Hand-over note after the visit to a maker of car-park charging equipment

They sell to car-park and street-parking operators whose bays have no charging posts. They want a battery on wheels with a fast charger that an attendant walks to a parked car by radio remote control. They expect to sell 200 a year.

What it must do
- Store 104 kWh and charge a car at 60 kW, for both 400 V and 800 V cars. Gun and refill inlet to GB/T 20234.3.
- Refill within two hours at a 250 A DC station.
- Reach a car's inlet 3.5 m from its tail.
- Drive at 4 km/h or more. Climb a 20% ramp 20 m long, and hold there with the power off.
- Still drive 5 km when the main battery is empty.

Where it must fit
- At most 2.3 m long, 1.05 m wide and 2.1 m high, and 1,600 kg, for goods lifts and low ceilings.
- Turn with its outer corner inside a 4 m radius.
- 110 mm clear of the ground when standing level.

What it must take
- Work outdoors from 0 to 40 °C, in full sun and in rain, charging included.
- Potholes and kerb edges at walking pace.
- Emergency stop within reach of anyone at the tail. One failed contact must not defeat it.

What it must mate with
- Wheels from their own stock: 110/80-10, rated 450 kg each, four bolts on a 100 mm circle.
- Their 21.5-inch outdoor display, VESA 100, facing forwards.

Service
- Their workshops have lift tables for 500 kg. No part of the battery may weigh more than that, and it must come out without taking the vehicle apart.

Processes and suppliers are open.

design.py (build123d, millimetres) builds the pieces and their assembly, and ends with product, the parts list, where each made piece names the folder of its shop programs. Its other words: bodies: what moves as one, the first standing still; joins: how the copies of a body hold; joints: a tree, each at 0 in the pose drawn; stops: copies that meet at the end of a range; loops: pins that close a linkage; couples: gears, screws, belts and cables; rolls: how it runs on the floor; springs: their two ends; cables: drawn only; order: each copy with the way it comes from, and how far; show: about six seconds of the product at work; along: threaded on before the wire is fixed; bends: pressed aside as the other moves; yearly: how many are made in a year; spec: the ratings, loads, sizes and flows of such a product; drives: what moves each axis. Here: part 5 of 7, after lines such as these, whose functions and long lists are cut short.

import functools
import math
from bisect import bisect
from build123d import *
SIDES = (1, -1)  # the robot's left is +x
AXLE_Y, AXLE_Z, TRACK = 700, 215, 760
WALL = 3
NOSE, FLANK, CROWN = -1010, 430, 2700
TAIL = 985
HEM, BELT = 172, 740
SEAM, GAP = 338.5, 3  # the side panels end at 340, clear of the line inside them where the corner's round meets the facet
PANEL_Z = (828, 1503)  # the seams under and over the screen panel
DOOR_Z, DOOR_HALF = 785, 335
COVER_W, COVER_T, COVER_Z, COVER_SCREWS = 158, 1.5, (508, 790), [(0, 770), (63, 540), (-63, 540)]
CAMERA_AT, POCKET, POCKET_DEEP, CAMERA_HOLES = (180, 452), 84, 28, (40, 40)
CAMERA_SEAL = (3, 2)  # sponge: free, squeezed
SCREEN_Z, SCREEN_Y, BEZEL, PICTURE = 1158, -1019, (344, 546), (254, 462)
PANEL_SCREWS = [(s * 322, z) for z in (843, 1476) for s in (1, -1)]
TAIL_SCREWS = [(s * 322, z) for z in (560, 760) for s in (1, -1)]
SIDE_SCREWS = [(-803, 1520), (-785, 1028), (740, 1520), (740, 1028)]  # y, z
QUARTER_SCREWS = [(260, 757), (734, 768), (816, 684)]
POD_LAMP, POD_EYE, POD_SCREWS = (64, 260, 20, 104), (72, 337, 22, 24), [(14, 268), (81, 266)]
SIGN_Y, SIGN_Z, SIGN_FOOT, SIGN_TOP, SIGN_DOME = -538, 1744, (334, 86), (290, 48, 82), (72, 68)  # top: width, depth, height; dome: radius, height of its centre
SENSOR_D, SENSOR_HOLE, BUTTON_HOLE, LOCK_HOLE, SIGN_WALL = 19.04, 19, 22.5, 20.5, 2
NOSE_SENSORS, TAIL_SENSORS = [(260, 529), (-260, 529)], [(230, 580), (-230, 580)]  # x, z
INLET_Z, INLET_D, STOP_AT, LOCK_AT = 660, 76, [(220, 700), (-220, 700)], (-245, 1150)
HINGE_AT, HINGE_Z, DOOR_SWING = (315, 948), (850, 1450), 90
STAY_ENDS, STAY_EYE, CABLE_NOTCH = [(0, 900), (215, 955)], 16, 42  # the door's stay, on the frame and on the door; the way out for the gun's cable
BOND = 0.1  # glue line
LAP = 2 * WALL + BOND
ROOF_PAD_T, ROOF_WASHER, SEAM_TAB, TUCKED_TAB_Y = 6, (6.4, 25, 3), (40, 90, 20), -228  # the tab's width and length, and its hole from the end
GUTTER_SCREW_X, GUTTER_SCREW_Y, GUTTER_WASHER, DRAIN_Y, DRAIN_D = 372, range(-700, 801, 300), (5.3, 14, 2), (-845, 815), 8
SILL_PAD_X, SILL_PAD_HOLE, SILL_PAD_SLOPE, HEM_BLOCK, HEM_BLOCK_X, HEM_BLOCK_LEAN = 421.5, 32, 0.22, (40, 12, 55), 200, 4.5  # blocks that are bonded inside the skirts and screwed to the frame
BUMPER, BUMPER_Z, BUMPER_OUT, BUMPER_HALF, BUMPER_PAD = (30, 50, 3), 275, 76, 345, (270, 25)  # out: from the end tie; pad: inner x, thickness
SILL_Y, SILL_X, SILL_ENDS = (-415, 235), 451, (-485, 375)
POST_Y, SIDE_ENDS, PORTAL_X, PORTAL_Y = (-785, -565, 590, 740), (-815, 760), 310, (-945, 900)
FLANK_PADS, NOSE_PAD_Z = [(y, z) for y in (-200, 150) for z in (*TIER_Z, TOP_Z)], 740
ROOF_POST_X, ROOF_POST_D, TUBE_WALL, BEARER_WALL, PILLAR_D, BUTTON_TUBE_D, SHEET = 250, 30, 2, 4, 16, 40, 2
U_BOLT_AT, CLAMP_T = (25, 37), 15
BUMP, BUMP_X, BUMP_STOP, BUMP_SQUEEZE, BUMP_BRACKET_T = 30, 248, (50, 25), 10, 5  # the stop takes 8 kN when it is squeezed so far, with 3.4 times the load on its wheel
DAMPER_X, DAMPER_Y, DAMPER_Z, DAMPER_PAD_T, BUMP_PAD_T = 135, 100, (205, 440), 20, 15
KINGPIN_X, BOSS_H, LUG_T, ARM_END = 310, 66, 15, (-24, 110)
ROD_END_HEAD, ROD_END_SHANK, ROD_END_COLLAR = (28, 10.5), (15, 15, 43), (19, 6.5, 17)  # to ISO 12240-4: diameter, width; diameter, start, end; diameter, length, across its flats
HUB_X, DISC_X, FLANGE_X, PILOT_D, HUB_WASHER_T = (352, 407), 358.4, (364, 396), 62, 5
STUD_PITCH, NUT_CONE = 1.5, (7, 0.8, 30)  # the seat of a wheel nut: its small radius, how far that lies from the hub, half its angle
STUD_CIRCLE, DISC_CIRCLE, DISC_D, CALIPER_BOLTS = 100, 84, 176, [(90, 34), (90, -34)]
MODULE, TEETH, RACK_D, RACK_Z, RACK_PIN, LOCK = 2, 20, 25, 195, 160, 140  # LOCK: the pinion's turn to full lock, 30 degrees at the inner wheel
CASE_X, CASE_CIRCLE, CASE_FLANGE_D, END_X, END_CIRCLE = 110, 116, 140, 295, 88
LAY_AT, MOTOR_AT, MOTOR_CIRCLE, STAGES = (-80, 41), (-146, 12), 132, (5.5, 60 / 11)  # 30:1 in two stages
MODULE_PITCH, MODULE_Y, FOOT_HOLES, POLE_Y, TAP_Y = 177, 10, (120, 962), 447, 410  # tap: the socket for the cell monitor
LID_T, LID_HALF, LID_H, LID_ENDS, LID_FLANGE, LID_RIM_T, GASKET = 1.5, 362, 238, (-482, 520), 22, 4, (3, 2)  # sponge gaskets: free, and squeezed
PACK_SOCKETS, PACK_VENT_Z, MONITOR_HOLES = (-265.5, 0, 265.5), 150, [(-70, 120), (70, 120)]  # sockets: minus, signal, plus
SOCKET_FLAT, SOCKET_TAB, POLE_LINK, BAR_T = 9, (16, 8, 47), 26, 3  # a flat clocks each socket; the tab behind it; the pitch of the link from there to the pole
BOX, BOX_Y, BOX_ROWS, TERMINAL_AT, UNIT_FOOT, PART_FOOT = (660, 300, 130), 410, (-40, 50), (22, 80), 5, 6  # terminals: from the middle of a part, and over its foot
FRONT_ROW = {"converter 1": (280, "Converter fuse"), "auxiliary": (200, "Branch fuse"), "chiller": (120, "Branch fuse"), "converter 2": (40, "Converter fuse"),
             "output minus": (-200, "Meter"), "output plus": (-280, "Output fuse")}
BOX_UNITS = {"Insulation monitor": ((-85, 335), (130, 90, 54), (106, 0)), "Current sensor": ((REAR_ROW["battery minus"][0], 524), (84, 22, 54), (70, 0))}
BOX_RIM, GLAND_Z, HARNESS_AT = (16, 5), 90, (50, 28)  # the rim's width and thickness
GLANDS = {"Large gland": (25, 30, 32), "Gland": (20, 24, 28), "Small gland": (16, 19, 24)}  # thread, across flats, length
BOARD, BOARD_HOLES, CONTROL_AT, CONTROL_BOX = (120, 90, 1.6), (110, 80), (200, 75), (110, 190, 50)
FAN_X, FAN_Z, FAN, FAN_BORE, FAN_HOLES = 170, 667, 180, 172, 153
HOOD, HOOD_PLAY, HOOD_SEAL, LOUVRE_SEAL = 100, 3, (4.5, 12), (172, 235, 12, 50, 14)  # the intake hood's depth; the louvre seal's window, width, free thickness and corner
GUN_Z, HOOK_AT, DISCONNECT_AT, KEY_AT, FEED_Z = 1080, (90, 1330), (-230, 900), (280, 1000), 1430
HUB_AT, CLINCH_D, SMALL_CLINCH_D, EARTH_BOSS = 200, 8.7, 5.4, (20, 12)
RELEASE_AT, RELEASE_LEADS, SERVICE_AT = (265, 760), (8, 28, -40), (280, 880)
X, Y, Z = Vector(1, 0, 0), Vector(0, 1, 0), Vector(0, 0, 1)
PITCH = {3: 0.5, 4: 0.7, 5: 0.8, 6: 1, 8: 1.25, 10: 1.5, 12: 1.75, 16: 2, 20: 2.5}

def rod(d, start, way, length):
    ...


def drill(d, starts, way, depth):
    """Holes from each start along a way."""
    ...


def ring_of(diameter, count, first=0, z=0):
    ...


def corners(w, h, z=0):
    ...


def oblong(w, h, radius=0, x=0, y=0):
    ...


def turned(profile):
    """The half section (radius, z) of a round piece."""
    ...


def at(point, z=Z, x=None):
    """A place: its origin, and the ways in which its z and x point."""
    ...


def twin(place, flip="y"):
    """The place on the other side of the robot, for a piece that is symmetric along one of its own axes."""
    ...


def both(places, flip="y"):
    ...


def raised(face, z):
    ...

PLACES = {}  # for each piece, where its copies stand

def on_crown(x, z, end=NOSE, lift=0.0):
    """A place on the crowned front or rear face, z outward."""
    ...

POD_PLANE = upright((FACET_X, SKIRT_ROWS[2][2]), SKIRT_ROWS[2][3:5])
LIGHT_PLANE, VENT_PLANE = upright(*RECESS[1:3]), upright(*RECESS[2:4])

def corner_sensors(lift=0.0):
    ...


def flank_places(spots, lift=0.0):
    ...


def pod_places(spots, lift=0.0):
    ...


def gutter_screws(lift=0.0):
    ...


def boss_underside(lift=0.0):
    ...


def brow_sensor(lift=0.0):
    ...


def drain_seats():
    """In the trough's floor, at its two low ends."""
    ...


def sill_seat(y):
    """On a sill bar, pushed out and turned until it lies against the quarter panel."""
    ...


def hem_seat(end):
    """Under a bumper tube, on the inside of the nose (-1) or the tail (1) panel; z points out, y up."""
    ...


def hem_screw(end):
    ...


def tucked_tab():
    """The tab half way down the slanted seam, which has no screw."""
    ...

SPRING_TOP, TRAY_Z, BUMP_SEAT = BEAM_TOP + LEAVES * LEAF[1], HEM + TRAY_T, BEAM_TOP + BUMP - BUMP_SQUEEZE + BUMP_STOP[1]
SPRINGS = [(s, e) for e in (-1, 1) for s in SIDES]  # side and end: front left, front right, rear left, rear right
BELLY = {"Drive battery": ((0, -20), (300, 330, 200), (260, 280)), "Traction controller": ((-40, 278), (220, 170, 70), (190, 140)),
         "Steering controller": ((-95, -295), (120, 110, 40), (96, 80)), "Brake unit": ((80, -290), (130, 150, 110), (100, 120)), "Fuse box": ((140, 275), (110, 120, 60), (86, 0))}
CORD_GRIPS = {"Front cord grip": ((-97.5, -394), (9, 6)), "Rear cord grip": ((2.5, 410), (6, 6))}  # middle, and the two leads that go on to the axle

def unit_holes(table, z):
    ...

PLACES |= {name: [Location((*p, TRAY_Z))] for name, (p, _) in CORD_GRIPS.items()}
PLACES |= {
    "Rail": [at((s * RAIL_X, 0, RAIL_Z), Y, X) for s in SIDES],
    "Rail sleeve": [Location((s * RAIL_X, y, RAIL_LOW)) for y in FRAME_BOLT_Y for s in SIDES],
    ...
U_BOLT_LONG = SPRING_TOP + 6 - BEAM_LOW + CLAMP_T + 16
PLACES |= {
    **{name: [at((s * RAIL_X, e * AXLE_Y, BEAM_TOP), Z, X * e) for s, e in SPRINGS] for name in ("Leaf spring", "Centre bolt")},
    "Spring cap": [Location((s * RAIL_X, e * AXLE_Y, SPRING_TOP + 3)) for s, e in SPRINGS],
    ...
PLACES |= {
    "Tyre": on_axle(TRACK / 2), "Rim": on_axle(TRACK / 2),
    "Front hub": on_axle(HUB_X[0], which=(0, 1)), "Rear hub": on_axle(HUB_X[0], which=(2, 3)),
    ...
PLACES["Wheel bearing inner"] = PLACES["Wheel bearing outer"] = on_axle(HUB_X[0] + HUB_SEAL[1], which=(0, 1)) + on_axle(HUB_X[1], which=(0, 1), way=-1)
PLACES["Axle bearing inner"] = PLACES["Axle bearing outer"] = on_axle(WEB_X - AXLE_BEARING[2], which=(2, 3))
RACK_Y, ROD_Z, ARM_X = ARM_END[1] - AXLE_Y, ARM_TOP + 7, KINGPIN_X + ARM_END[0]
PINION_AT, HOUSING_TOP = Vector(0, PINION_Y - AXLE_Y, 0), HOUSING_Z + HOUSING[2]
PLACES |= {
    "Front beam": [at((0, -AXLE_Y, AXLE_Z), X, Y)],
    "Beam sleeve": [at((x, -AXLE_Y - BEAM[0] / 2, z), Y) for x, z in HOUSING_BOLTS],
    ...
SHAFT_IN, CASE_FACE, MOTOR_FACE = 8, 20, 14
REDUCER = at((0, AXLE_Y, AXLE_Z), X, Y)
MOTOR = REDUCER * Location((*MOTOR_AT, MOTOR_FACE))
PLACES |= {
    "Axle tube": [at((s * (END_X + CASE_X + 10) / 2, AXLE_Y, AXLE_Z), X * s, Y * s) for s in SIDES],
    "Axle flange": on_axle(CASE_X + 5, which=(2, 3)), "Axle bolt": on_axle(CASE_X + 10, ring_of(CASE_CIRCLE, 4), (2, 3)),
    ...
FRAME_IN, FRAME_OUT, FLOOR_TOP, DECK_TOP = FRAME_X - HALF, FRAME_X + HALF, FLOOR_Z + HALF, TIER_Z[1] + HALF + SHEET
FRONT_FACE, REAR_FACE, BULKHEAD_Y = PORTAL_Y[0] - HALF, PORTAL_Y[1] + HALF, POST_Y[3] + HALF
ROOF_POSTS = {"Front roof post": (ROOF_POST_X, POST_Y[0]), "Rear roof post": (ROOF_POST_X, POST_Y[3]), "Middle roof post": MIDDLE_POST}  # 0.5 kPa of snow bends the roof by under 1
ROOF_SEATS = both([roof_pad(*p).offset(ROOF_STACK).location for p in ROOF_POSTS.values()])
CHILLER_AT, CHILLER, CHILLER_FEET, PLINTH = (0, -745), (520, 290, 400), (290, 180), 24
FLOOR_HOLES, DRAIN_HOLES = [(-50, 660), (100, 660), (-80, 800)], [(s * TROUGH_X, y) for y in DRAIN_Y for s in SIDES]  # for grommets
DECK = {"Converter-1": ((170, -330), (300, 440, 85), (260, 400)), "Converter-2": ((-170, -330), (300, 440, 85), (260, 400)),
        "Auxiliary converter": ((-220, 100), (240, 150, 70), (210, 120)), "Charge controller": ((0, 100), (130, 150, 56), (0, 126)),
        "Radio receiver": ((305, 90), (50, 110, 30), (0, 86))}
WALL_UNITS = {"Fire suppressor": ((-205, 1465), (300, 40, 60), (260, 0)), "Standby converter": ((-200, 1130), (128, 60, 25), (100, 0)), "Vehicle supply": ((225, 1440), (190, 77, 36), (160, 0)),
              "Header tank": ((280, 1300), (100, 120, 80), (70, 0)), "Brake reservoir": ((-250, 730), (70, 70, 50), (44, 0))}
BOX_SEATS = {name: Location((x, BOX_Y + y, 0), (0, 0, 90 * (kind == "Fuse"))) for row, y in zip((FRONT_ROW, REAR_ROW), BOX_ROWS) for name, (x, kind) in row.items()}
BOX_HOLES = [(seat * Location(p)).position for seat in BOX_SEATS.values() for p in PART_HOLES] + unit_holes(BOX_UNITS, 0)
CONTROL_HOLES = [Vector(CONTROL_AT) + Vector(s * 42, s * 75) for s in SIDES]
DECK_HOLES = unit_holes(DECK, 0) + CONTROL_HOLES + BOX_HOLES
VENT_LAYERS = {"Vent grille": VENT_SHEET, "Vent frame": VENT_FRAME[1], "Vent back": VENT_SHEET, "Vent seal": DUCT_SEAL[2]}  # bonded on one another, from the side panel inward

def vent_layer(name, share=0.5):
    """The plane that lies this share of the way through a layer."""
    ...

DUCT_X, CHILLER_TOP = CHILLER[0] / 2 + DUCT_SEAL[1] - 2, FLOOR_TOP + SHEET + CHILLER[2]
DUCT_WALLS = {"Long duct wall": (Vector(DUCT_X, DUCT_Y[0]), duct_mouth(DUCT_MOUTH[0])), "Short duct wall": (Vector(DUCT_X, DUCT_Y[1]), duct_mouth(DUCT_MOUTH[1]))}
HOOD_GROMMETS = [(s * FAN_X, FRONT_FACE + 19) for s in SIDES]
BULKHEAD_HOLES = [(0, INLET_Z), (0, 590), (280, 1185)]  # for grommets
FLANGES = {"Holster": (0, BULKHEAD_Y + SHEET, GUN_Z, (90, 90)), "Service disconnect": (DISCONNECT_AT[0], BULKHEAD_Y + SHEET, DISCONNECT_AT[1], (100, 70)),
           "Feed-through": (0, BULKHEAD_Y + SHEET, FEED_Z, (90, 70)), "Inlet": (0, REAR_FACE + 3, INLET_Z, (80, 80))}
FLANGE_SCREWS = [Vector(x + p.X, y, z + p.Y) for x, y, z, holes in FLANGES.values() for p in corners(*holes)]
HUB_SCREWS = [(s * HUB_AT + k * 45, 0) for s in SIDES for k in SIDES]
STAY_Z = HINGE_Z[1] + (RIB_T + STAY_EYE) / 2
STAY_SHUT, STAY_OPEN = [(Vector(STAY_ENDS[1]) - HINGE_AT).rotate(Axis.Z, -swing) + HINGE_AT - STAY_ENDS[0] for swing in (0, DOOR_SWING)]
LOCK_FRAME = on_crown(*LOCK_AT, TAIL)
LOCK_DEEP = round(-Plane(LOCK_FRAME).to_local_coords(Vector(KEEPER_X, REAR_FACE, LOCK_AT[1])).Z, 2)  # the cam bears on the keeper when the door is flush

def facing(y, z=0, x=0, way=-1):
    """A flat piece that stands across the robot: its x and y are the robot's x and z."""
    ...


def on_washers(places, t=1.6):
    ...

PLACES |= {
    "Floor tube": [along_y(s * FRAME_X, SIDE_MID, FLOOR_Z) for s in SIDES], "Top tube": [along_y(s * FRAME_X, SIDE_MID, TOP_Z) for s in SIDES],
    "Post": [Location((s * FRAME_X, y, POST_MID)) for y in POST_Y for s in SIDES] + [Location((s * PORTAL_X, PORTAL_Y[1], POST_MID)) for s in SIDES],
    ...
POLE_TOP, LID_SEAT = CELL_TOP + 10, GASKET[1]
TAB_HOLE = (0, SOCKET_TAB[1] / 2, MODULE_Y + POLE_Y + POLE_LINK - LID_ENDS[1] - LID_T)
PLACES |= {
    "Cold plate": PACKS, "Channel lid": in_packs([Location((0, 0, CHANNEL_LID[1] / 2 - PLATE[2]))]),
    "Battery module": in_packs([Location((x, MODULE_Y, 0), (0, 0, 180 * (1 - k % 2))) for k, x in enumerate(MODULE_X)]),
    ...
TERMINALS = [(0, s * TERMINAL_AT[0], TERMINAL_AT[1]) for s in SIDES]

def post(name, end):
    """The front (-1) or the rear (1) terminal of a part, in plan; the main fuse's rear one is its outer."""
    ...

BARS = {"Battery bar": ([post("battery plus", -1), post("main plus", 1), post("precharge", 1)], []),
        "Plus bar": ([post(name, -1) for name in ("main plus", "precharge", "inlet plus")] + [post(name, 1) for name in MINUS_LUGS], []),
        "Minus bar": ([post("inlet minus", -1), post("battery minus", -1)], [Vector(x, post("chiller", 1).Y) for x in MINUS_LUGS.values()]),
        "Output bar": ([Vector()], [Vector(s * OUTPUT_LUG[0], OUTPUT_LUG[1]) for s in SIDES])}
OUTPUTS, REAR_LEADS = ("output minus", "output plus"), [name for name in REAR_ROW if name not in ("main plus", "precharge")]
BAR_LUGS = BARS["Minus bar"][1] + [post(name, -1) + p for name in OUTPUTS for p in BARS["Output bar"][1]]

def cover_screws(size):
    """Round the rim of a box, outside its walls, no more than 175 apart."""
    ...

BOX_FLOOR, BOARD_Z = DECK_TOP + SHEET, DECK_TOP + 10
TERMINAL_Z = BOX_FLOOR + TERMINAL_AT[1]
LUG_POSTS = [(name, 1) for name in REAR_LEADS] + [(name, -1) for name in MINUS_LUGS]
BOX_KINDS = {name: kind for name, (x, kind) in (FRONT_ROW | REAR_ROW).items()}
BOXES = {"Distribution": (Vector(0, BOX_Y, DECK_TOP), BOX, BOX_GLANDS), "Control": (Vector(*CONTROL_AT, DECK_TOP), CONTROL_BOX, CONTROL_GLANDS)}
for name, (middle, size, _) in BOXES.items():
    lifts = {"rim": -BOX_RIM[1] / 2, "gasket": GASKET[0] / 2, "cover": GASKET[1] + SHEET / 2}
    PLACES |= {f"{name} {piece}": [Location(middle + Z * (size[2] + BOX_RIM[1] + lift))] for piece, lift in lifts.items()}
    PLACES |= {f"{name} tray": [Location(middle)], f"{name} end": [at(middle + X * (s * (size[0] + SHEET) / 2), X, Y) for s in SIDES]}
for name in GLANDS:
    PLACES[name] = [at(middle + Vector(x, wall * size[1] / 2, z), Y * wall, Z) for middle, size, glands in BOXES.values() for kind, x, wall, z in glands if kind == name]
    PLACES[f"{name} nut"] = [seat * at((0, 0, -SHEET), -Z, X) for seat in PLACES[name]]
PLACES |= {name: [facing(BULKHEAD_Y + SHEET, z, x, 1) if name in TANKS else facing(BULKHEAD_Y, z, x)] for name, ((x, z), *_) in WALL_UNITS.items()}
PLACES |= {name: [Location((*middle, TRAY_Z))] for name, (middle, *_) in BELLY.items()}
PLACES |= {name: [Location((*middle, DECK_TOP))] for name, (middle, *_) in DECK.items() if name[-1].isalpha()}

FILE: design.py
PLACES |= {name: [Location((*middle, BOX_FLOOR))] for name, (middle, *_) in BOX_UNITS.items()}
PLACES |= {kind: [BOX_SEATS[name] * Location((0, 0, BOX_FLOOR)) for name, k in BOX_KINDS.items() if k == kind] for kind in BOX_KINDS.values()}
PLACES |= {
    "Converter": [Location((*DECK[f"Converter-{k}"][0], DECK_TOP)) for k in (1, 2)],
    "Belly screw": [at(p, -Z) for p in unit_holes(BELLY, HEM) + [(*p, HEM) for p, _ in CORD_GRIPS.values()]],
    "Deck screw": [Location(p) for p in unit_holes(DECK, DECK_TOP + UNIT_FOOT) + [q + Z * BOX_FLOOR for q in CONTROL_HOLES]],
    "Box screw": [Location(p + Z * (BOX_FLOOR + PART_FOOT)) for p in BOX_HOLES], "Deck nut": [at(p + Z * (DECK_TOP - SHEET), -Z) for p in DECK_HOLES],
    "Chiller": [Location((*CHILLER_AT, FLOOR_TOP + SHEET))], "Chiller screw": [at(Vector(*CHILLER_AT, FLOOR_TOP) + p + Vector(0, -5), -Z) for p in corners(*CHILLER_FEET)],
    "Fan": [at((s * FAN_X, FRONT_FACE, FAN_Z), Y, X) for s in SIDES], "Fan rotor": [at((s * FAN_X, FRONT_FACE, FAN_Z), Y, X) for s in SIDES],
    "Fan screw": [at((s * FAN_X + p.X, FRONT_FACE - SHEET, FAN_Z + p.Y), -Y) for s in SIDES for p in corners(FAN_HOLES, FAN_HOLES)],
    "Wall screw": [PLACES[name][0] * at((s * holes[0] / 2, 0, -SHEET), -Z) for name, (_, _, holes) in WALL_UNITS.items() for s in SIDES],
    **{name: [Location(p + Z * (TERMINAL_Z + BAR_T / 2)) for p in ([post(k, -1) for k in OUTPUTS] if name == "Output bar" else [Vector()])] for name in BARS},
    "Box link": [at((FRONT_ROW[name][0], BOX_Y + sum(BOX_ROWS) / 2, TERMINAL_Z + BAR_T / 2), Z, Y) for name in OUTPUTS],
    "Bar nut": [at(p + Z * TERMINAL_Z, -Z) for p in BAR_LUGS], "Lug screw": [Location(p + Z * (TERMINAL_Z + BAR_T)) for p in BAR_LUGS],
    "Terminal screw": [Location(post(name, e) + Z * (TERMINAL_Z + BAR_T * ((name, e) not in LUG_POSTS))) for name in BOX_KINDS for e in SIDES],
    "Cover screw": [Location(middle + p + Z * (size[2] + BOX_RIM[1] + GASKET[1] + SHEET)) for middle, size, _ in BOXES.values() for p in cover_screws(size)],
    "Control board": [at((*CONTROL_AT, BOARD_Z), Z, Y)],
    "Standoff": [Location(Vector(*CONTROL_AT, DECK_TOP) + p) for p in corners(*BOARD_HOLES[::-1])],
    "Board screw": [Location(Vector(*CONTROL_AT, BOARD_Z + BOARD[2]) + p) for p in corners(*BOARD_HOLES[::-1])],
    "Grommet": [Location((*p, FLOOR_TOP + 1)) for p in FLOOR_HOLES] + [at((x, BULKHEAD_Y + 1, z), Y) for x, z in BULKHEAD_HOLES],
    "Small grommet": [Location((*p, CHILLER_TOP + HOOD_PLAY + SHEET / 2)) for p in HOOD_GROMMETS] + [Location((*p, FLOOR_TOP + SHEET / 2)) for p in DRAIN_HOLES],
    **{name: [facing(BULKHEAD_Y + SHEET, z, x, 1)] for name, (x, z) in (("Release handle", RELEASE_AT), ("Release switch", RELEASE_AT), ("Service socket", SERVICE_AT))},
    **{name: [facing(y, z, x, 1)] for name, (x, y, z, holes) in FLANGES.items()}, "Charging gun": [facing(BULKHEAD_Y + SHEET, GUN_Z, way=1)],
    "Socket screw": [at(p + Y * 6, Y) for p in FLANGE_SCREWS],
    "Clinch nut": [at(p - Y * (SHEET if k < 12 else 3), -Y) for k, p in enumerate(FLANGE_SCREWS)] + both([f * at((0, 0, 0), -Z) for f in flank_places(QUARTER_SCREWS[:1], -LAP - 3)]),
    "Lamp hub": [facing(FRONT_FACE, SCREEN_Z, s * HUB_AT, 1) for s in SIDES], "Hub screw": [at((x, FRONT_FACE - 3, SCREEN_Z), -Y) for x, z in HUB_SCREWS],
    "Stop button": [on_crown(*p, TAIL) for p in STOP_AT], "Key switch": [facing(BULKHEAD_Y + SHEET, *KEY_AT[::-1], 1)], "Inlet cap": [facing(TAIL + 2, INLET_Z, way=1)],
    "Button nut": [on_crown(*p, TAIL, -WALL - 0.05) * at((0, 0, 0), -Z) for p in STOP_AT] + [facing(BULKHEAD_Y, z, x) for x, z in (KEY_AT, RELEASE_AT, SERVICE_AT)]}


# ================================================================ screen, lamps and sensors
BEZEL_Y = SCREEN_Y + 22
GLASS_Y = SCREEN_Y + WALL


def make_display():
    """From its mounting face; z points out of the robot."""
    deep = FRONT_FACE - 3 - GLASS_Y
    with BuildPart() as display:
        extrude(oblong(220, 300, 12), amount=deep - 24)
        extrude(raised(oblong(300, 506, 8), deep - 24), amount=24)
        add(rod(30, (0, 0, 0), -Z, 12))
        drill(4, corners(100, 100), Z, 12)  # VESA 100
    return display.part


def make_sensor():
    with BuildPart() as sensor:
        revolve(turned([(0, -20), (5, -20), (5, -14), (SENSOR_D / 2, -14), (SENSOR_D / 2, 0), (13, 0), (13, 1), (11, 2.5), (8, 2.5), (8, 2), (0, 2)]))
    return sensor.part


def make_camera():
    with BuildPart() as camera:
        extrude(oblong(56, 56, 8), amount=12)
        add(rod(36, (0, 0, 12), Z, 3))
        drill(28, [(0, 0, 10)], Z, 5)
        drill(4, corners(*CAMERA_HOLES), Z, 8)
    return camera.part


def make_camera_lens():
    with BuildPart() as lens:
        revolve(turned([(0, 10), (14, 10), (14, 14), (8, 16, 12), (0, 16.5)]))
    return lens.part


def make_obstacle_sensor():
    with BuildPart() as sensor:
        extrude(oblong(52, 24, 6), amount=30, taper=4)
    return sensor.part


def make_led_module():
    with BuildPart() as module:
        extrude(oblong(44, 244, 4), amount=4, both=True)
    return module.part


def make_bumper_lamp():
    with BuildPart() as lamp:
        extrude(oblong(POD_LAMP[2] - 6, POD_LAMP[3] - 6, 3), amount=8)
        fillet(lamp.faces().sort_by(Axis.Z)[-1].edges(), 2)
    return lamp.part


def make_bumper_lamp_case():
    with BuildPart() as case:
        extrude(oblong(*POD_LAMP[2:], 4), amount=7)
        extrude(oblong(POD_LAMP[2] - 6, POD_LAMP[3] - 6, 3), amount=7, mode=Mode.SUBTRACT)
    return case.part


def make_cliff_sensor():
    with BuildPart() as sensor:
        extrude(oblong(*POD_EYE[2:], 4), amount=6.5)
    return sensor.part


def make_sign_lamp():
    with BuildPart() as lamp:
        extrude(oblong(30, 60, 4), amount=24)
    return lamp.part


HERE = [Location()]
CAMERA_FRAME = at((CAMERA_AT[0], NOSE, CAMERA_AT[1]), -Y, X)
SIGN_FRAME = Location((0, SIGN_Y, SIGN_Z))
CAMERA_SEAT = CAMERA_FRAME * Location((0, 0, CAMERA_SEAL[1] - POCKET_DEEP))
FLANK_SEATS, PANEL_SEATS = both(flank_places(SIDE_SCREWS + QUARTER_SCREWS)), [on_crown(*p) for p in PANEL_SCREWS] + [on_crown(*p, TAIL) for p in TAIL_SCREWS]
SILL_SEATS = both([sill_seat(y) for y in SILL_Y], "z")
SENSOR_LIFT = 0.16
PLACES |= {name: HERE for name in ("Left side panel", "Right side panel", "Left quarter panel", "Right quarter panel", "Nose panel", "Screen panel", "Tail panel", "Door", "Roof",
                                   "Louvre cover", "Left roof light", "Right roof light", "Left gutter", "Right gutter")}
PLACES |= {
    "Seam seal": [Location((s * (SEAM + 0.2), 0, 0)) for s in SIDES],
    "Panel pad": both(flank_places(FLANK_PADS, FRAME_OUT - FLANK)) + [facing(FRONT_FACE - SHEET, NOSE_PAD_Z, s * PORTAL_X) for s in SIDES],
    "Front bumper pad": both([Location((0, 0, BUMPER_Z))], "z"), "Rear bumper pad": both([Location((0, 0, BUMPER_Z))], "z"),
    "Sill pad": SILL_SEATS, "Sill pad screw": [seat * at((-SILL_PAD_HOLE, -20, 0), -Y) for seat in SILL_SEATS],
    "Hem block": both([hem_seat(e) for e in (-1, 1)], "x"), "Hem screw": both([hem_screw(e) for e in (-1, 1)]),
    "Seam tab": both(flank_places(QUARTER_SCREWS[:2], WALL / 2 - LAP) + [tucked_tab()], "x"),
    "Roof washer": ROOF_SEATS, "Roof screw": on_washers(ROOF_SEATS, ROOF_WASHER[2]),
    "Gutter washer": both(gutter_screws()), "Gutter screw": both(gutter_screws(GUTTER_WASHER[2])), "Gutter nut": both([p * at((0, 0, 0), -Z) for p in gutter_screws(-LAP - BOND)]),
    "Drain nipple": both(on_washers(drain_seats(), BOND)),
    "Panel seal": [Location((0, 0, z)) for z in PANEL_Z], "Bezel seal": [facing(BEZEL_Y, SCREEN_Z)], "Door seal": HERE, "Cable flap": [facing(TAIL - WALL - 0.3, DOOR_Z + GAP)],
    "Flank washer": FLANK_SEATS, "Flank screw": on_washers(FLANK_SEATS),
    "Panel washer": PANEL_SEATS, "Panel screw": on_washers(PANEL_SEATS) + [on_crown(*p, lift=COVER_T + BOND) for p in COVER_SCREWS],
    "Screen bezel": [facing(BEZEL_Y, SCREEN_Z)], "Display": [facing(FRONT_FACE - 3, SCREEN_Z)],
    "Display screw": [at((p.X, FRONT_FACE, SCREEN_Z + p.Y), Y) for p in corners(100, 100)],
    **{name: both([vent_layer(name).location], "z") for name in list(VENT_LAYERS)[:3]},
    "Light rim": both([LIGHT_PLANE.offset(2.63).location], "z"), "Light lens": both([LIGHT_PLANE.offset(3.5).location], "z"),
    "LED module": both([LIGHT_PLANE.location * Location((32, 668, -WALL - 4.1))]),
    "Left lamp pod": [POD_PLANE.offset(0.1).location], "Right lamp pod": [twin(POD_PLANE.offset(0.1).location, "x")],
    "Pod screw": both(pod_places(POD_SCREWS, 4.1)), "Bumper lamp": both(pod_places([POD_LAMP], 1.6)), "Bumper lamp case": both(pod_places([POD_LAMP], 1.6)),
    "Cliff sensor": both(pod_places([POD_EYE], 1.6)),
    "Sensor": both(corner_sensors(SENSOR_LIFT)) + [on_crown(*p, lift=SENSOR_LIFT) for p in NOSE_SENSORS] + [on_crown(*p, TAIL, SENSOR_LIFT) for p in TAIL_SENSORS],
    "Brow sensor": [brow_sensor(SENSOR_LIFT)],
    "Camera pocket": [CAMERA_FRAME], "Camera seal": [CAMERA_FRAME * Location((0, 0, CAMERA_SEAL[0] / 2 - POCKET_DEEP))], "Camera": [CAMERA_SEAT], "Camera lens": [CAMERA_SEAT],
    "Camera screw": [CAMERA_FRAME * at(p, -Z) for p in corners(*CAMERA_HOLES, -POCKET_DEEP - WALL)],
    "Pod washer": both(pod_places(POD_SCREWS[1:], -WALL - 0.8)), "Pod nut": both([p * at((0, 0, 0), -Z) for p in pod_places(POD_SCREWS[1:], -WALL - 0.8)]),
    "Obstacle sensor": [boss_underside(0.1)],
    "Roof sign": [SIGN_FRAME * Location((0, 0, BOND))], "Sign foot": [SIGN_FRAME], "Sign base": [SIGN_FRAME * Location((0, 0, -WALL / 2))], "Sign lamp": [SIGN_FRAME]}


# ================================================================ the list of pieces
def made(name, material, finish, **more):
    return {name: {"folder": name.lower().replace(" ", "_").replace("-", "_"), "material": material, "finish": finish, **more}}


def bought(name, what, finish=None, grams=None, threads=(), **more):
    return {name: {"bought": what, **({"finish": finish} if finish else {}), **({"grams": grams} if grams else {}), **({"threads": list(threads)} if threads else {}), **more}}


def thread(d, starts, way, length, male=False, pitch=None):
    return [{"male": male, "d": d, "pitch": pitch or PITCH[d], "from": list(Vector(p)), "to": list(Vector(p) + Vector(way) * length)} for p in starts]


def feet(entry):
    return thread(6, dict.fromkeys(tuple(c) for c in corners(*entry[2])), Z, 14)


S235, S355, DC01, ALU, SHEET_ALU = "mild steel S235", "structural steel S355", "steel DC01", "aluminium 6061-T6", "aluminium 5052-H32"
BLACK, GREY, WHITE, ZINC = "#1d1e20 paint", "#55585c paint", "#f3f4f4 paint", "zinc steel"
LADDER = ["Rail", "Rail sleeve", "Shackle sleeve", "Rail tie", "Spring hanger", "Damper pad", "Bump pad", "Tray pad", "Tow eye", "Belly tray", "Sill bar",
          "Bump bracket", "Liner stay", "Frame pad", "Bumper stay", "Wing arm"]
UPPER = ["Floor tube", "Top tube", "Post", "Front post", "Rack tube", "Deck tube", "Bearer sleeve", "Pack sleeve", "Cross tube", "Hook tube", "Portal tube", "Portal stub", "Flank boss", "Corner boss", "Front boss", "Tail boss",
         *ROOF_POSTS, "Roof pad", "Front floor", "Rear floor", "Top deck", "Bulkhead", "Cable hook", "Screen carrier", "Inlet plate", "Button tube", "Earth boss", "Hinge lug", "Door stop", "Lock keeper",
         "Pack runner", "Pack stop", "Deck bearer", "Seam boss", "Stay boss", "Duct plate", *DUCT_WALLS]
PANELS = ["Left side panel", "Right side panel", "Left quarter panel", "Right quarter panel", "Nose panel", "Screen panel", "Tail panel", "Door", "Roof"]
SPRING_NAME = "leaf spring 480 x 39, six leaves, with eye bushes, 190 N/mm"
REDUCER_NAME = "helical reducer gearbox 30:1 with differential, oil bath, lip seals"
MOTOR_NAME = "permanent-magnet motor 48 V 3 kW, 15 N m, 26 peak, with encoder and 35 N m spring-applied brake"
STEERING_NAME = "brushless worm gear motor 48 V 400 W 100:1, with hollow output 25 and absolute encoder"
SWITCH_THREADS = thread(8, TERMINALS, -Z, 15)
# Screws in tapped holes take medium thread locker; bolts take nylon-insert nuts; the rod ends have lock nuts.
# The screws of the skin are tightened to 1 N m only, so that the panels can slide under their washers.
FASTENERS = {
    "Sill screw": "ISO7380 M6x16", "Eye bolt": "ISO4017 M12x70", "Disc screw": "ISO7380 M8x20", "Caliper bolt": "ISO4762 M8x30", "Housing bolt": "ISO4017 M8x75", "Steering motor screw": "ISO4762 M6x20",
    "Rod end bolt": "ISO4762 M10x25", "Axle bolt": "ISO4762 M10x25", "Retainer screw": "ISO7380 M8x25", "Motor bolt": "ISO4762 M8x25", "Frame bolt": "ISO4017 M12x160", "Door screw": "ISO7380 M6x16",
    "Lock screw": "ISO7380 M5x10", "Module screw": "ISO4762 M6x20", "Hatch screw": "ISO7380 M4x8", "Lid screw": "ISO4762 M5x16", "Monitor screw": "ISO7380 M4x10", "Pack bolt": "ISO4762 M10x45",
    "Belly screw": "ISO7380 M6x12", "Deck screw": "ISO4762 M6x12", "Chiller screw": "ISO4762 M8x16", "Fan screw": "ISO7380 M4x10", "Cover screw": "ISO7380 M4x10", "Board screw": "ISO4762 M3x6",
    "Socket screw": "ISO4762 M6x16", "Hub screw": "ISO4762 M4x12", "Flank screw": "ISO7380 M6x16", "Panel screw": "ISO7380 M6x16", "Display screw": "ISO4762 M4x12",
    "Pod screw": "ISO7380 M4x16", "Camera screw": "ISO7380 M4x10", "Tray bolt": "ISO4017 M10x20", "Stile screw": "ISO4762 M6x25", "Box screw": "ISO4762 M6x16", "Earth screw": "ISO4762 M6x10",
    "Bracket screw": "ISO4017 M10x16", "Wall screw": "ISO7380 M6x12", "Roof screw": "ISO7380 M6x20", "Sill pad screw": "ISO7380 M6x40", "Hem screw": "ISO7380 M5x20", "Gutter screw": "ISO7380 M5x16"}
STANDARD = FASTENERS | {
    "Eye nut": "ISO7040 M12", "Frame nut": "ISO7040 M12", "U-bolt nut": "ISO7040 M10", "Hub nut": "ISO7040 M16", "Kingpin nut": "ISO7040 M12", "Frame washer": "ISO7089 M12",
    "Tie rod nut": "ISO4035 M10", "Socket nut": "ISO4035 M20x1.5", "Lock nut": "ISO4035 M20x1.5", "Pod nut": "ISO10511 M4", "Pod washer": "ISO7089 M4", "Kingpin washer": "ISO7089 M12", "Gasket spacer": "ISO7089 M10",
    "Hatch nut": "CLINCH M4", "Bar nut": "CLINCH M6", "Pinion bearing inner": "BEARING 6204", "Pinion bearing outer": "BEARING 6204", "Standoff": "STANDOFF M3x10", "Clinch nut": "CLINCH M6",
    "Fan plate screw": "TAPPING 4.8x13", "Liner screw": "TAPPING 4.8x13", "Deck nut": "CLINCH M6", "Sealing washer": "NYLON M4"}

PIECES = {name: entry for group in [
    *[made(name, S235, BLACK) for name in LADDER + ["Beam sleeve", "Shackle", "Spring cap", "Fan plate", "Intake hood", "Upper cover boss", "Lower cover boss"]],
    *[made(name, S235, GREY) for name in UPPER], *[made(name, S355, GREY) for name in ("Bearer", "Rear bearer")],
    *[made(name, S355, BLACK) for name in ("Bumper tube", "Clamp plate", "Front beam", "Kingpin boss", "Knuckle web", "Knuckle lug", "Steering arm", "Stub axle", "Axle tube", "Axle flange", "Bearing housing", "Bearing retainer")],
    *[made(name, "ASA", "#f3f4f4 plastic") for name in PANELS + ["Left gutter", "Right gutter"]],
    *[made(name, "steel C45", ZINC) for name in ("Tie rod", "Bearing spacer", "Thrust collar")],
    *[made(name, "steel C45", ZINC, threads=thread(12, ring_of(STUD_CIRCLE, 4, 0, FLANGE_X[1] - HUB_X[0]), -Z, 20, pitch=STUD_PITCH)) for name in ("Front hub", "Rear hub")],
    *[made(name, "alloy steel 42CrMo4", "steel") for name in ("Half shaft", "Kingpin", "Rack", "Pinion")],
    *[made(name, "phosphor bronze", "bronze") for name in ("Kingpin bush", "Rack bush")],
    *[made(name, ALU, "aluminium") for name in ("Steering housing", "Cold plate", "Door rib", "Door stile")],
    *[made(name, SHEET_ALU, "aluminium") for name in ("Channel lid", "Vent back", *[f"{name} {piece}" for name in BOXES for piece in ("tray", "end", "rim", "cover")])],
    *[made(name, SHEET_ALU, WHITE) for name in ("Louvre cover", "Vent grille")],
    *[made(name, DC01, "#2c2f33 paint") for name in ("Pack lid", "Front lid end", "Rear lid end", "Hatch cover")], made("Lid rim", S235, "#2c2f33 paint"),
    *[made(name, "copper", "tin") for name in ("Module link", "Pole link", "Box link", *BARS)],
    *[made(name, "PA12", WHITE) for name in ("Left lamp pod", "Right lamp pod", "Camera pocket")],
    *[made(name, "foam", "black rubber") for name in ("Front bumper pad", "Rear bumper pad", "Pack gasket", "Hatch gasket", "Distribution gasket", "Control gasket", "Chiller seal", "Vent seal")],  # closed-cell EPDM
    *[made(name, "ABS", "#f3f4f4 plastic") for name in ("Sill pad", "Hem block", "Vent frame")], made("Seam tab", "ASA", "#f3f4f4 plastic"),
    made("Sill strip", S235, WHITE), made("Seam bracket", S235, ZINC), made("Hub washer", S355, ZINC), made("Lock cam", S235, ZINC), made("Lock plate", S235, ZINC), made("Brake disc", "stainless steel 420", "steel"), made("Wheel liner", "galvanised steel DX51D", BLACK),
    made("Insulating film", "PET", "white plastic"), made("Cable flap", "rubber EPDM", "black rubber"), made("Camera seal", "foam", "black rubber"), made("Control board", "FR4", "green"),
    made("Screen bezel", "ASA", "#121214 plastic"), made("Roof sign", "acrylic", "#f6d912 plastic"), made("Sign foot", "ABS", "#1d1e20 plastic"), made("Sign base", "acrylic", "#1d1e20 plastic"),
    made("Light rim", "acrylic", "#15202e plastic"), made("Light lens", "acrylic", "#a5d8ff plastic"),
    *[bought(name, what) for name, what in STANDARD.items()],
    bought("Leaf spring", SPRING_NAME, BLACK, 3400, material="spring steel"), bought("Centre bolt", SPRING_NAME, "blackened steel", 27),
    bought("U-bolt", "U-bolt M10 x 50 x 127, 8.8", ZINC, 190, thread(10, [(s * U_BOLT_AT[0], 0, -U_BOLT_LONG) for s in SIDES], Z, 35, True)),
    bought("Bump stop", "rubber bump stop 50 x 25, 70 Shore, with M10 stud", "black rubber", 90, thread(10, [(0, 0, 0)], -Z, 12, True), material="rubber NR"),
    bought("Damper tube", "hydraulic damper 235, stroke 90", BLACK, 520), bought("Damper rod", "hydraulic damper 235, stroke 90", "chrome", 220),
    bought("Damper bush", "flanged rubber eye bush 12 x 30 x 30, on a steel core", "black rubber", 35, material="rubber NR"),
    bought("Damper screw", "shoulder screw ISO 7379 12 x 30, M10", "blackened steel", 51, thread(10, [(0, 0, 0)], -Z, 16, True)),
    *[bought(name, "shoulder screw ISO 7379 10 x 16, M8", "stainless steel", 24, thread(8, [(0, 0, 0)], -Z, 13, True)) for name in ("Hinge pin", "Stay pin")],
    *[bought(name, "telescopic stay with friction brake, 355 open, stroke 150, 400 N", finish, grams) for name, finish, grams in (("Stay tube", BLACK, 130), ("Stay rod", "chrome", 100))],
    *[bought(name, "taper roller bearing 32006, 30 x 55 x 17", "steel", grams) for name, grams in (("Wheel bearing inner", 115), ("Wheel bearing outer", 55))],
    bought("Hub seal", "radial shaft seal 40 x 55 x 7", "black rubber", 15, material="rubber NBR"), bought("Hub cap", "push-in rubber hub grease cap 55", "black rubber", 10, material="rubber NBR"),
    bought("Kingpin shim", "hardened thrust shim 20 x 40, from 0.8 to 1.2 thick to suit", "steel", 7),
    bought("Wheel nut", "wheel nut M12 x 1.5 with 60 degree cone, 19 across", ZINC, 22, thread(12, [(0, 0, 0)], Z, 16, pitch=STUD_PITCH)),
    bought("Shackle bush", "bonded rubber bush 12 x 22 x 42", "black rubber", 9, material="rubber NR"), bought("Shackle core", "bonded rubber bush 12 x 22 x 42", "steel", 28),
    bought("Axle bearing inner", "ball bearing 6306-2RS, 30 x 72 x 19", "steel", 115), bought("Axle bearing outer", "ball bearing 6306-2RS, 30 x 72 x 19", "steel", 235),
    bought("Wheel stud", "stud M12 x 1.5, 40 overall, 10.9", "blackened steel", 31, thread(12, [(0, 0, 0)], -Z, 40, True, STUD_PITCH)),
    bought("Grease nipple", "grease nipple DIN 71412 A, M6", ZINC, 3, thread(6, [(0, 0, 0)], -Z, 5.5, True)), *[bought(name, "large washer DIN 9021 M6, 6.4 x 18 x 1.6", "stainless steel", 3) for name in ("Flank washer", "Panel washer", "Door washer")],
    *[bought(name, f"cord grip, rubber-lined, for leads of {a} and {b}", "black plastic", 25, thread(6, [(0, 0, 0)], Z, 14)) for name, (_, (a, b)) in CORD_GRIPS.items()],
    bought("Panel pad", "self-adhesive foam pad 20 x 30 x 23", "black rubber", 2, material="foam"), bought("Door buffer", "self-adhesive sponge rubber buffer 20 x 14 x 24", "black rubber", 2, material="foam"),
    bought("Roof cushion", "self-adhesive rubber washer 12 x 60 x 6", "black rubber", 19, material="rubber EPDM"), bought("Roof washer", "sealing washer 6.4 x 25 x 3, faced with EPDM", "stainless steel", 7),
    bought("Gutter washer", "sealing washer 5.3 x 14 x 2, faced with EPDM", "stainless steel", 2), bought("Drain nipple", "flanged drain nipple for 8 mm hose", "white plastic", 1, material="ABS"),
    bought("Gutter nut", "blind bonding nut M5 on a base of 20", "stainless steel", 6, thread(5, [(0, 0, 0)], Z, 10)),
    *[bought(name, f"self-adhesive EPDM sponge strip {size}", finish, grams, material="foam") for name, size, finish, grams in (
        ("Seam seal", "4 x 3", "grey rubber", 11), ("Panel seal", "4 x 3", "grey rubber", 3), ("Door seal", "3 x 6", "grey rubber", 8), ("Bezel seal", "8 x 12 across and 8 x 7 at the sides", "black rubber", 25),
        ("Hood seal", "4.5 x 12", "black rubber", 12), ("Louvre seal", "12 x 50, soft", "black rubber", 45), ("Foot seal", "16 x 9", "black rubber", 30))],
    bought("Tyre", "wheel 110/80-10, 8 ply, 450 kg at 10 km/h, on a pressed steel rim, 4 x 100", "#1f1f20 rubber", 4200, material="rubber NR"),
    bought("Rim", "wheel 110/80-10, 8 ply, 450 kg at 10 km/h, on a pressed steel rim, 4 x 100", "#b9bbbd paint", 3300, material=DC01),
    bought("Caliper", "hydraulic brake caliper with pads, 30 mm piston", GREY, 750, thread(8, [(*p, 0) for p in CALIPER_BOLTS], Z, 22)),
    bought("Key", "parallel key DIN 6885 A 8 x 7 x 56", "steel", 24),
    bought("Rod end", "rod end ISO 12240-4 SI 10", ZINC, 55, thread(10, [(ROD_END_SHANK[2], 0, 0)], -X, 22)), bought("Rod end ball", "rod end ISO 12240-4 SI 10", "chrome", 18),
    bought("Bellows", "steering rack bellows 38 / 25 x 85, working from 35 to 150 long, with an ear clamp 27 x 7 on its small end", "black rubber", 39, material="rubber CR"), bought("Bellows clip", "ear clamp, hose clip 41 x 7", "stainless steel", 6),
    bought("Housing plug", "push-in rubber sealing plug 38", "black rubber", 4, material="rubber NBR"),
    bought("Steering motor", STEERING_NAME, GREY, 4300), bought("Steering shaft", STEERING_NAME, "steel", 400),
    bought("Reducer case", REDUCER_NAME, "aluminium", 7500, [t for s in SIDES for t in thread(10, ring_of(CASE_CIRCLE, 4, 0, s * CASE_X), -s * Z, 16)] + thread(8, [p + MOTOR_AT for p in ring_of(MOTOR_CIRCLE, 3, 60, MOTOR_FACE)], Z, 14)),
    *[bought(name, REDUCER_NAME, "steel", grams) for name, grams in (("Differential", 3900), ("Side gear", 380), ("Layshaft", 1500), ("Input pinion", 110))],
    *[bought(name, MOTOR_NAME, finish, grams) for name, finish, grams in (("Motor stator", "aluminium", 8200), ("Motor rotor", "steel", 2800), ("Parking brake", BLACK, 1700), ("Motor encoder", "black plastic", 90))],
    bought("Lock barrel", "quarter-turn cam lock with key-locking wing knob, M20, 17 across its flats", "chrome", 60, thread(20, [(0, 0, 0)], -Z, LOCK_DEEP - 0.2, True, 1.5)),
    bought("Lock core", "quarter-turn cam lock with key-locking wing knob, M20, 17 across its flats", "black plastic", 50, thread(5, [(0, 0, -LOCK_DEEP - 2.8)], Z, 13.8)),
    bought("Battery module", "LiFePO4 battery module 13 x 314 Ah, 41.6 V, with thermistors and protection taps", "#2a62b8 plastic", 76000, thread(8, [(0, s * POLE_Y, POLE_TOP) for s in SIDES], -Z, 15)),
    bought("Gap filler", "two-part silicone thermal gap filler, 2 W/(m K), 160 ml", "#e7a9b4 rubber", 320, material="silicone"),
    bought("Cell monitor", "cell monitor and protection unit, 52 cells, CAN", "black plastic", 280, thread(4, [(x, 0, 0) for x, z in MONITOR_HOLES], Z, 10)),
    *[bought(name, f"panel socket with plug, {key}, 1000 V 250 A, touch-proof, with flange seal, IP67, M20", finish, 110, thread(20, [(0, 0, 0)], -Z, 16, True, 1.5) + thread(8, [TAB_HOLE], -Y, SOCKET_TAB[1]))
      for name, key, finish in (("Pack socket", "keyed for plus", "#f07a18 plastic"), ("Minus socket", "keyed for minus", "black plastic"))],
    bought("Signal socket", "six-pin panel socket with plug, 60 V 5 A, with flange seal, IP67, M20", "black plastic", 35, thread(20, [(0, 0, 0)], -Z, 16, True, 1.5)),
    *[bought(name, f"hexagon screw M{d} x 16 with captive conical spring washer", ZINC, grams, thread(d, [(0, 0, 0)], -Z, 14, True)) for name, d, grams in (("Pole screw", 8, 14), ("Terminal screw", 8, 14), ("Lug screw", 6, 7))],
    bought("Pack vent", "pressure relief vent with flange seal, IP67, M20", "black plastic", 20, thread(20, [(0, 0, 0)], -Z, 13, True, 1.5)),
    bought("Hose barb", "push-lock hose barb 16, M16 x 1.5, with its O-ring", "aluminium", 20, thread(16, [(0, 0, 0)], -Z, 10, True, 1.5)),
    *[bought(name, what, finish, grams, feet(BELLY[name]) if name in BELLY else ()) for name, what, finish, grams in (
        ("Drive battery", "LiFePO4 battery 48 V 60 Ah with protection, thermistor, 150 A fuse, contactor and a 3 A fused standby output that it cuts at 20% of charge, IP67", "#30343a paint", 29000), ("Traction controller", "motor controller 48 V 150 A, CAN, with two-channel safe torque off and safe brake control, IP67", "aluminium", 2900),
        ("Steering controller", "servo controller 48 V 20 A, CAN, with two-channel safe torque off, IP67", "aluminium", 600), ("Brake unit", "electro-hydraulic brake unit 48 V, two circuits, CAN, IP67", GREY, 4200),
        ("Fuse box", "fuse box 58 V with five fused outputs, 70, 25, 20, 20 and 5 A, and keyed plugs, IP67", "black plastic", 520),
        ("Converter", "isolated DC/DC converter 30 kW, 200 to 1000 V, liquid-cooled", "aluminium", 22000), ("Auxiliary converter", "isolated DC/DC converter 333 V to 54 V 3 kW, CAN, with a fused 48 V to 12 V stage of 180 W on key and wake-up inputs, and a 48 V output fused at 7.5 A", "aluminium", 4200),
        ("Charge controller", "charge controller GB/T 27930 with battery master, wake-up output and 4G modem, 12 V", "#30343a paint", 700), ("Radio receiver", "radio remote control receiver 12 V, CAN", "#e8b90f plastic", 250))],
    *[bought(name, what, finish, grams, feet(WALL_UNITS[name])) for name, what, finish, grams in (
        ("Fire suppressor", "aerosol fire suppressor with smoke sensor, 12 V", "#c0281e paint", 1500), ("Standby converter", "DC/DC converter 48 V to 12 V 60 W, fused", "aluminium", 290),
        ("Vehicle supply", "isolated DC/DC converter 48 V to 12 V 150 W, fused, with remote on and off", "aluminium", 800),
        ("Header tank", "coolant header tank 0.8 l with pressure cap", "white plastic", 260), ("Brake reservoir", "remote brake fluid reservoir 0.2 l", "white plastic", 90))],
    bought("Chiller", "liquid chiller 5 kW, 333 V, fused, with fan, pump and tank", "#c9ccce paint", 42000, thread(8, [p + Vector(0, -5) for p in corners(*CHILLER_FEET)], Z, 18)),
    bought("Fan", "fan motor with impeller and finger guard 180 x 38, 48 V 130 W, 700 m3/h at 250 Pa, with speed input", "black plastic", 620, thread(4, corners(FAN_HOLES, FAN_HOLES), Z, 12)), bought("Fan rotor", "fan motor with impeller and finger guard 180 x 38, 48 V 130 W, 700 m3/h at 250 Pa, with speed input", "black plastic", 210),
    bought("Contactor", "contactor 1000 V 300 A with mirror contact, coil 12 V", "black plastic", 480, SWITCH_THREADS), bought("Fuse", "fuse 300 A 700 V in its holder", "white plastic", 420, SWITCH_THREADS),
    *[bought(name, f"fuse {rating} in its holder", "white plastic", grams, SWITCH_THREADS) for name, rating, grams in (("Converter fuse", "125 A 700 V", 300), ("Branch fuse", "16 A 700 V", 180), ("Output fuse", "250 A 1000 V", 420))],
    *[bought(name, f"cable gland M{d} x 1.5 with its seal, IP68", "black plastic", d - 8, thread(d, [(0, 0, 0)], -Z, 9, True, 1.5))
      | bought(f"{name} nut", f"gland nut M{d} x 1.5", "black plastic", 3, thread(d, [(0, 0, 0)], Z, 5, pitch=1.5)) for name, (d, *_) in GLANDS.items()],
    bought("Release handle", "spring-return pull handle with Bowden cable, not latching, 22 mm", "#d21f1a plastic", 240, thread(22, [(0, 0, 0)], -Z, 16, True, 1.5)),
    bought("Release switch", "switch block for a 22 mm handle, two positively opening contacts, 60 V 2 A", "black plastic", 40, thread(22, [(0, 0, -SHEET - 6)], -Z, 8, pitch=1.5)),
    bought("Service socket", "keyed two-pole panel socket with cap, 60 V 20 A, 22 mm", "black plastic", 35, thread(22, [(0, 0, 0)], -Z, 16, True, 1.5)),
    bought("Precharge unit", "precharge relay 12 V with 50 ohm resistor", "aluminium", 300, SWITCH_THREADS), bought("Meter", "DC energy meter with 300 A shunt and 1000 V measuring input", "grey plastic", 380, SWITCH_THREADS),
    bought("Insulation monitor", "insulation monitor IEC 61557-8, two channels and five voltage inputs of 1000 V, CAN, 12 V 3 W", "grey plastic", 350),
    bought("Current sensor", "fluxgate current sensor 500 A both ways, CAN, 12 V 2 W", "black plastic", 110),
    bought("Grommet", "grommet 40 x 34 x 2", "black rubber", 5, material="rubber EPDM"), bought("Small grommet", "grommet 26 x 20 x 2", "black rubber", 3, material="rubber EPDM"),
    bought("Service disconnect", "manual service disconnect 1000 V with 350 A fuse and interlock", "#f07a18 plastic", 700), bought("Inlet", "DC charging inlet GB/T 20234.3, 250 A", "black plastic", 900),
    bought("Inlet cap", "rubber dust cap 76", "black rubber", 25, material="rubber EPDM"), bought("Key switch", "key switch, 22 mm, 60 V 2 A", "chrome", 60, thread(22, [(0, 0, 0)], -Z, 16, True, 1.5)),
    bought("Feed-through", "feed-through terminal, nine poles: two of 1000 V 250 A, earth and six of 20 A, with cable gland M40", "black plastic", 420),
    bought("Lamp hub", "CAN lamp and sensor controller 12 V 10 A, fused, with nine M12 connectors, IP67", "black plastic", 310, thread(4, [(s * 45, 0, 0) for s in SIDES], Z, 12)),
    bought("Holster", "gun holster GB/T 20234.3 with stowed switch", "black plastic", 300),
    bought("Charging gun", "DC charging gun GB/T 20234.3, 200 A, with 5 m cable", "#d9dbdd plastic", 2200),
    bought("Stop button", "emergency stop switch, 22 mm, two channels", "#d21f1a plastic", 60, thread(22, [(0, 0, 0)], -Z, 16, True, 1.5)),
    bought("Button nut", "panel nut M22 x 1.5", "black plastic", 4, thread(22, [(0, 0, 0)], Z, 6, pitch=1.5)),
    bought("Display", "21.5 inch outdoor display with computer, 12 V 45 W", "#4a48a8 plastic", 5200, thread(4, corners(100, 100), Z, 12)),
    bought("Sensor", "push-fit ultrasonic sensor with ribbed rubber sleeve, 12 V, IP67", "#1b1d22 plastic", 14), bought("Brow sensor", "push-fit daylight sensor with ribbed rubber sleeve, 12 V, IP67", "#c4c6c8 plastic", 14),
    bought("Camera", "camera 12 V, IP67", "#a3a6a4 plastic", 90, thread(4, corners(*CAMERA_HOLES), Z, 8)), bought("Camera lens", "camera 12 V, IP67", "#17130f plastic", 10),
    bought("Obstacle sensor", "laser obstacle sensor 12 V", "#4a4846 plastic", 60), bought("Cliff sensor", "time-of-flight kerb sensor 12 V", "#2b2d30 plastic", 8),
    bought("LED module", "LED light module 12 V 4 W", "#dff1ff plastic", 70), bought("Sign lamp", "LED light module 12 V 2 W", "white plastic", 25),
    bought("Bumper lamp", "LED marker lamp 12 V 1 W", "#cfe8ff plastic", 12), bought("Bumper lamp case", "LED marker lamp 12 V 1 W", "#27303c plastic", 6),
    *[bought(name, "flexible LED light strip 12 V 5 W, 850 long", "#e2776a plastic", 110, material="PVC") for name in ("Left roof light", "Right roof light")],
] for name, entry in group.items()}


# ================================================================ what moves, and what holds it together
def each(*names):
    """The copies of these pieces; a name with numbers, ("Tyre", 1, 2), means those copies only."""
    rows = [(n, *range(1, len(PLACES[n]) + 1)) if isinstance(n, str) else n for n in names]
    return [f"{name}-{k}" for name, *numbers in rows for k in numbers]


def share(k, of, *names):
    """The k-th of so many equal shares of the copies."""
    return [c for n in names for c in each(n)[k * len(PLACES[n]) // of:(k + 1) * len(PLACES[n]) // of]]


def place_of(copy):
    name, k = copy.rsplit("-", 1)
    return Plane(PLACES[name][int(k) - 1])


def join(how, pieces, to, count=1):
    """Each copy is joined to the nearest copies of the other piece."""
    return [[a, b, how] for a in each(pieces) for b in sorted(each(to), key=lambda c: (place_of(c).origin - place_of(a).origin).length)[:count]]


def hinge(name, on, point, axis, moves=None, **more):
    return {"name": name, "type": "hinge", "on": on, "moves": moves or name, "at": list(point), "axis": list(axis), **more}


HANDS, ENDS = ("left", "right"), ("front", "rear")
CORNERS = [f"{end} {hand}" for end in ENDS for hand in HANDS]
AXLE_CLAMPS = ("Leaf spring", "Centre bolt", "Spring cap", "Clamp plate", "U-bolt", "U-bolt nut")
KNUCKLE = ("Knuckle web", "Stub axle", "Knuckle lug", "Steering arm")
BUMPS = [list(pair) for pair in zip(each("Bump stop"), each("Front beam", "Front beam", "Axle tube"))]
ROLL = round(math.degrees(math.asin(BUMP / BUMP_X)))
BODIES = {
    "frame": each("Rail"),
    "front axle": each("Front beam", "Beam sleeve", "Kingpin boss", "Kingpin bush", "Steering housing", "Housing plug", "Housing bolt", "Rack bush", "Bellows", "Bellows clip", "Pinion bearing outer", "Steering motor", "Steering motor screw",
                       ("Damper pad", 1, 2), ("Damper screw", 1, 2)) + share(0, 2, *AXLE_CLAMPS),
    "rear axle": each("Reducer case", "Motor stator", "Parking brake", "Motor encoder", "Motor bolt", "Axle tube", "Axle flange", "Axle bolt", "Bearing housing", "Bearing retainer", "Retainer screw",
                      "Axle bearing outer", ("Damper pad", 3, 4), ("Damper screw", 3, 4)) + share(1, 2, *AXLE_CLAMPS, "Caliper", "Caliper bolt"),
    "pinion": each("Pinion", ("Key", 3), "Steering shaft", "Pinion bearing inner"), "rack": each("Rack", ("Rod end ball", 1, 3), ("Rod end bolt", 1, 3)),
    "differential": each("Differential"), "layshaft": each("Layshaft"), "rotor": each("Motor rotor", "Input pinion"),
    "door": each("Door", "Door rib", "Door stile", "Stile screw", "Door washer", "Door screw", "Lock barrel", "Lock plate", "Lock nut", "Door seal", "Cable flap", ("Stay pin", 2)),
    "stay": each("Stay tube"), "stay rod": each("Stay rod"), "lock": each("Lock core", "Lock cam", "Lock screw"),
    "gun": each("Charging gun"), "cap": each("Inlet cap")}
JOINTS = [
    *[{"name": f"{end} spring", "type": "turn-slide", "on": "frame", "moves": f"{end} axle", "at": [0, e * AXLE_Y, SPRING_TOP], "axis": [0, 0, 1], "about": [0, 1, 0],
       "range": {"slide": [-BUMP, BUMP], "turn": [-ROLL, ROLL]}} for end, e in zip(ENDS, (-1, 1))],
    hinge("steer", "front axle", PINION_AT + Z * RACK_Z, Z, "pinion", range=[-LOCK, LOCK]),
    {"name": "rack", "type": "slide", "on": "front axle", "moves": "rack", "at": [0, RACK_Y, RACK_Z], "axis": [1, 0, 0]},
    hinge("drive", "rear axle", REDUCER.position, X, "differential"), hinge("layshaft", "rear axle", PLACES["Layshaft"][0].position, X), hinge("rotor", "rear axle", MOTOR.position, X),
    hinge("door", "frame", (*HINGE_AT, HINGE_Z[0]), -Z, range=[0, DOOR_SWING], after={"lock": 90}, holds_by=["Stay tube-1", "Stay rod-1"]),
    hinge("stay", "frame", (*STAY_ENDS[0], STAY_Z), Z), {"name": "stay rod", "type": "slide", "on": "stay", "moves": "stay rod", "at": [*STAY_ENDS[1], STAY_Z], "axis": list(STAY_SHUT.normalized())},
    hinge("lock", "door", LOCK_FRAME.position, Plane(LOCK_FRAME).z_dir, range=[0, 90], holds_by=["Lock barrel-1", "Lock core-1"]),
    {"name": "cap", "type": "slide", "on": "frame", "moves": "cap", "at": [0, TAIL, INLET_Z], "axis": [0, 1, 0], "range": [0, 30], "loose": True},
    {"name": "gun", "type": "slide", "on": "frame", "moves": "gun", "at": [0, BULKHEAD_Y, GUN_Z], "axis": [0, 1, 0], "range": [0, 160], "comes_out": True, "after": {"lock": 90, "door": 90}}]
LOOPS = [{"between": ["stay rod", "door"], "at": [*STAY_ENDS[1], STAY_Z], "axis": [0, 0, 1]}]
for k, (hand, s) in enumerate(zip(HANDS, SIDES)):
    BODIES |= {
        f"{hand} knuckle": share(k, 2, *KNUCKLE, "Kingpin", "Grease nipple", "Kingpin washer", "Kingpin nut", "Kingpin shim", "Bearing spacer") + share(k, 4, "Caliper", "Caliper bolt", "Hub washer", "Hub nut")
        + each(("Wheel bearing inner", k + 1, k + 3), ("Rod end ball", 2 * k + 2), ("Rod end bolt", 2 * k + 2)),
        f"{hand} tie rod": share(k, 2, "Tie rod", "Rod end", "Tie rod nut"), f"{hand} fan": share(k, 2, "Fan rotor"),
        f"front {hand} wheel": each(("Front hub", k + 1), ("Hub seal", k + 1), ("Wheel bearing outer", k + 1, k + 3)),
        f"rear {hand} wheel": share(k, 2, "Rear hub", "Half shaft", "Thrust collar", "Side gear") + share(k + 2, 4, "Hub washer", "Hub nut") + each(("Key", k + 1), ("Axle bearing inner", k + 1))}
    JOINTS += [hinge(f"{hand} kingpin", "front axle", (s * KINGPIN_X, -AXLE_Y, AXLE_Z), Z, f"{hand} knuckle"), hinge(f"{hand} tie rod", "rack", (s * RACK_PIN, RACK_Y, ROD_Z), Z),
               hinge(f"{hand} fan", "frame", (s * FAN_X, FRONT_FACE, FAN_Z), Y)]
    LOOPS += [{"between": [f"{hand} tie rod", f"{hand} knuckle"], "at": [s * ARM_X, RACK_Y, ROD_Z], "axis": [0, 0, 1]}]
for k, (corner, (s, e)) in enumerate(zip(CORNERS, SPRINGS)):
    end, hand = corner.split()
    low, high = [(s * DAMPER_X, e * (AXLE_Y + DAMPER_Y), z) for z in DAMPER_Z]
    BODIES[f"{corner} wheel"] += share(k, 4, "Tyre", "Rim", "Brake disc", "Disc screw", "Wheel stud", "Wheel nut", "Hub cap")
    BODIES[f"{end} axle"] += each(("Damper bush", 2 * k + 1))
    BODIES |= {f"{corner} damper": each(("Damper tube", k + 1)), f"{corner} damper rod": each(("Damper rod", k + 1))}
    JOINTS += [hinge(f"{corner} wheel", f"{hand} knuckle" if e < 0 else "rear axle", (s * TRACK / 2, e * AXLE_Y, AXLE_Z), X),
               {"name": f"{corner} damper", "type": "ball", "on": f"{end} axle", "moves": f"{corner} damper", "at": list(low), "axis": [0, 0, 1]},
               {"name": f"{corner} damper rod", "type": "slide", "on": f"{corner} damper", "moves": f"{corner} damper rod", "at": list(high), "axis": [0, 0, 1]}]
    LOOPS += [{"between": [f"{corner} damper rod", "frame"], "type": "ball", "at": list(high), "axis": [1, 0, 0]}]
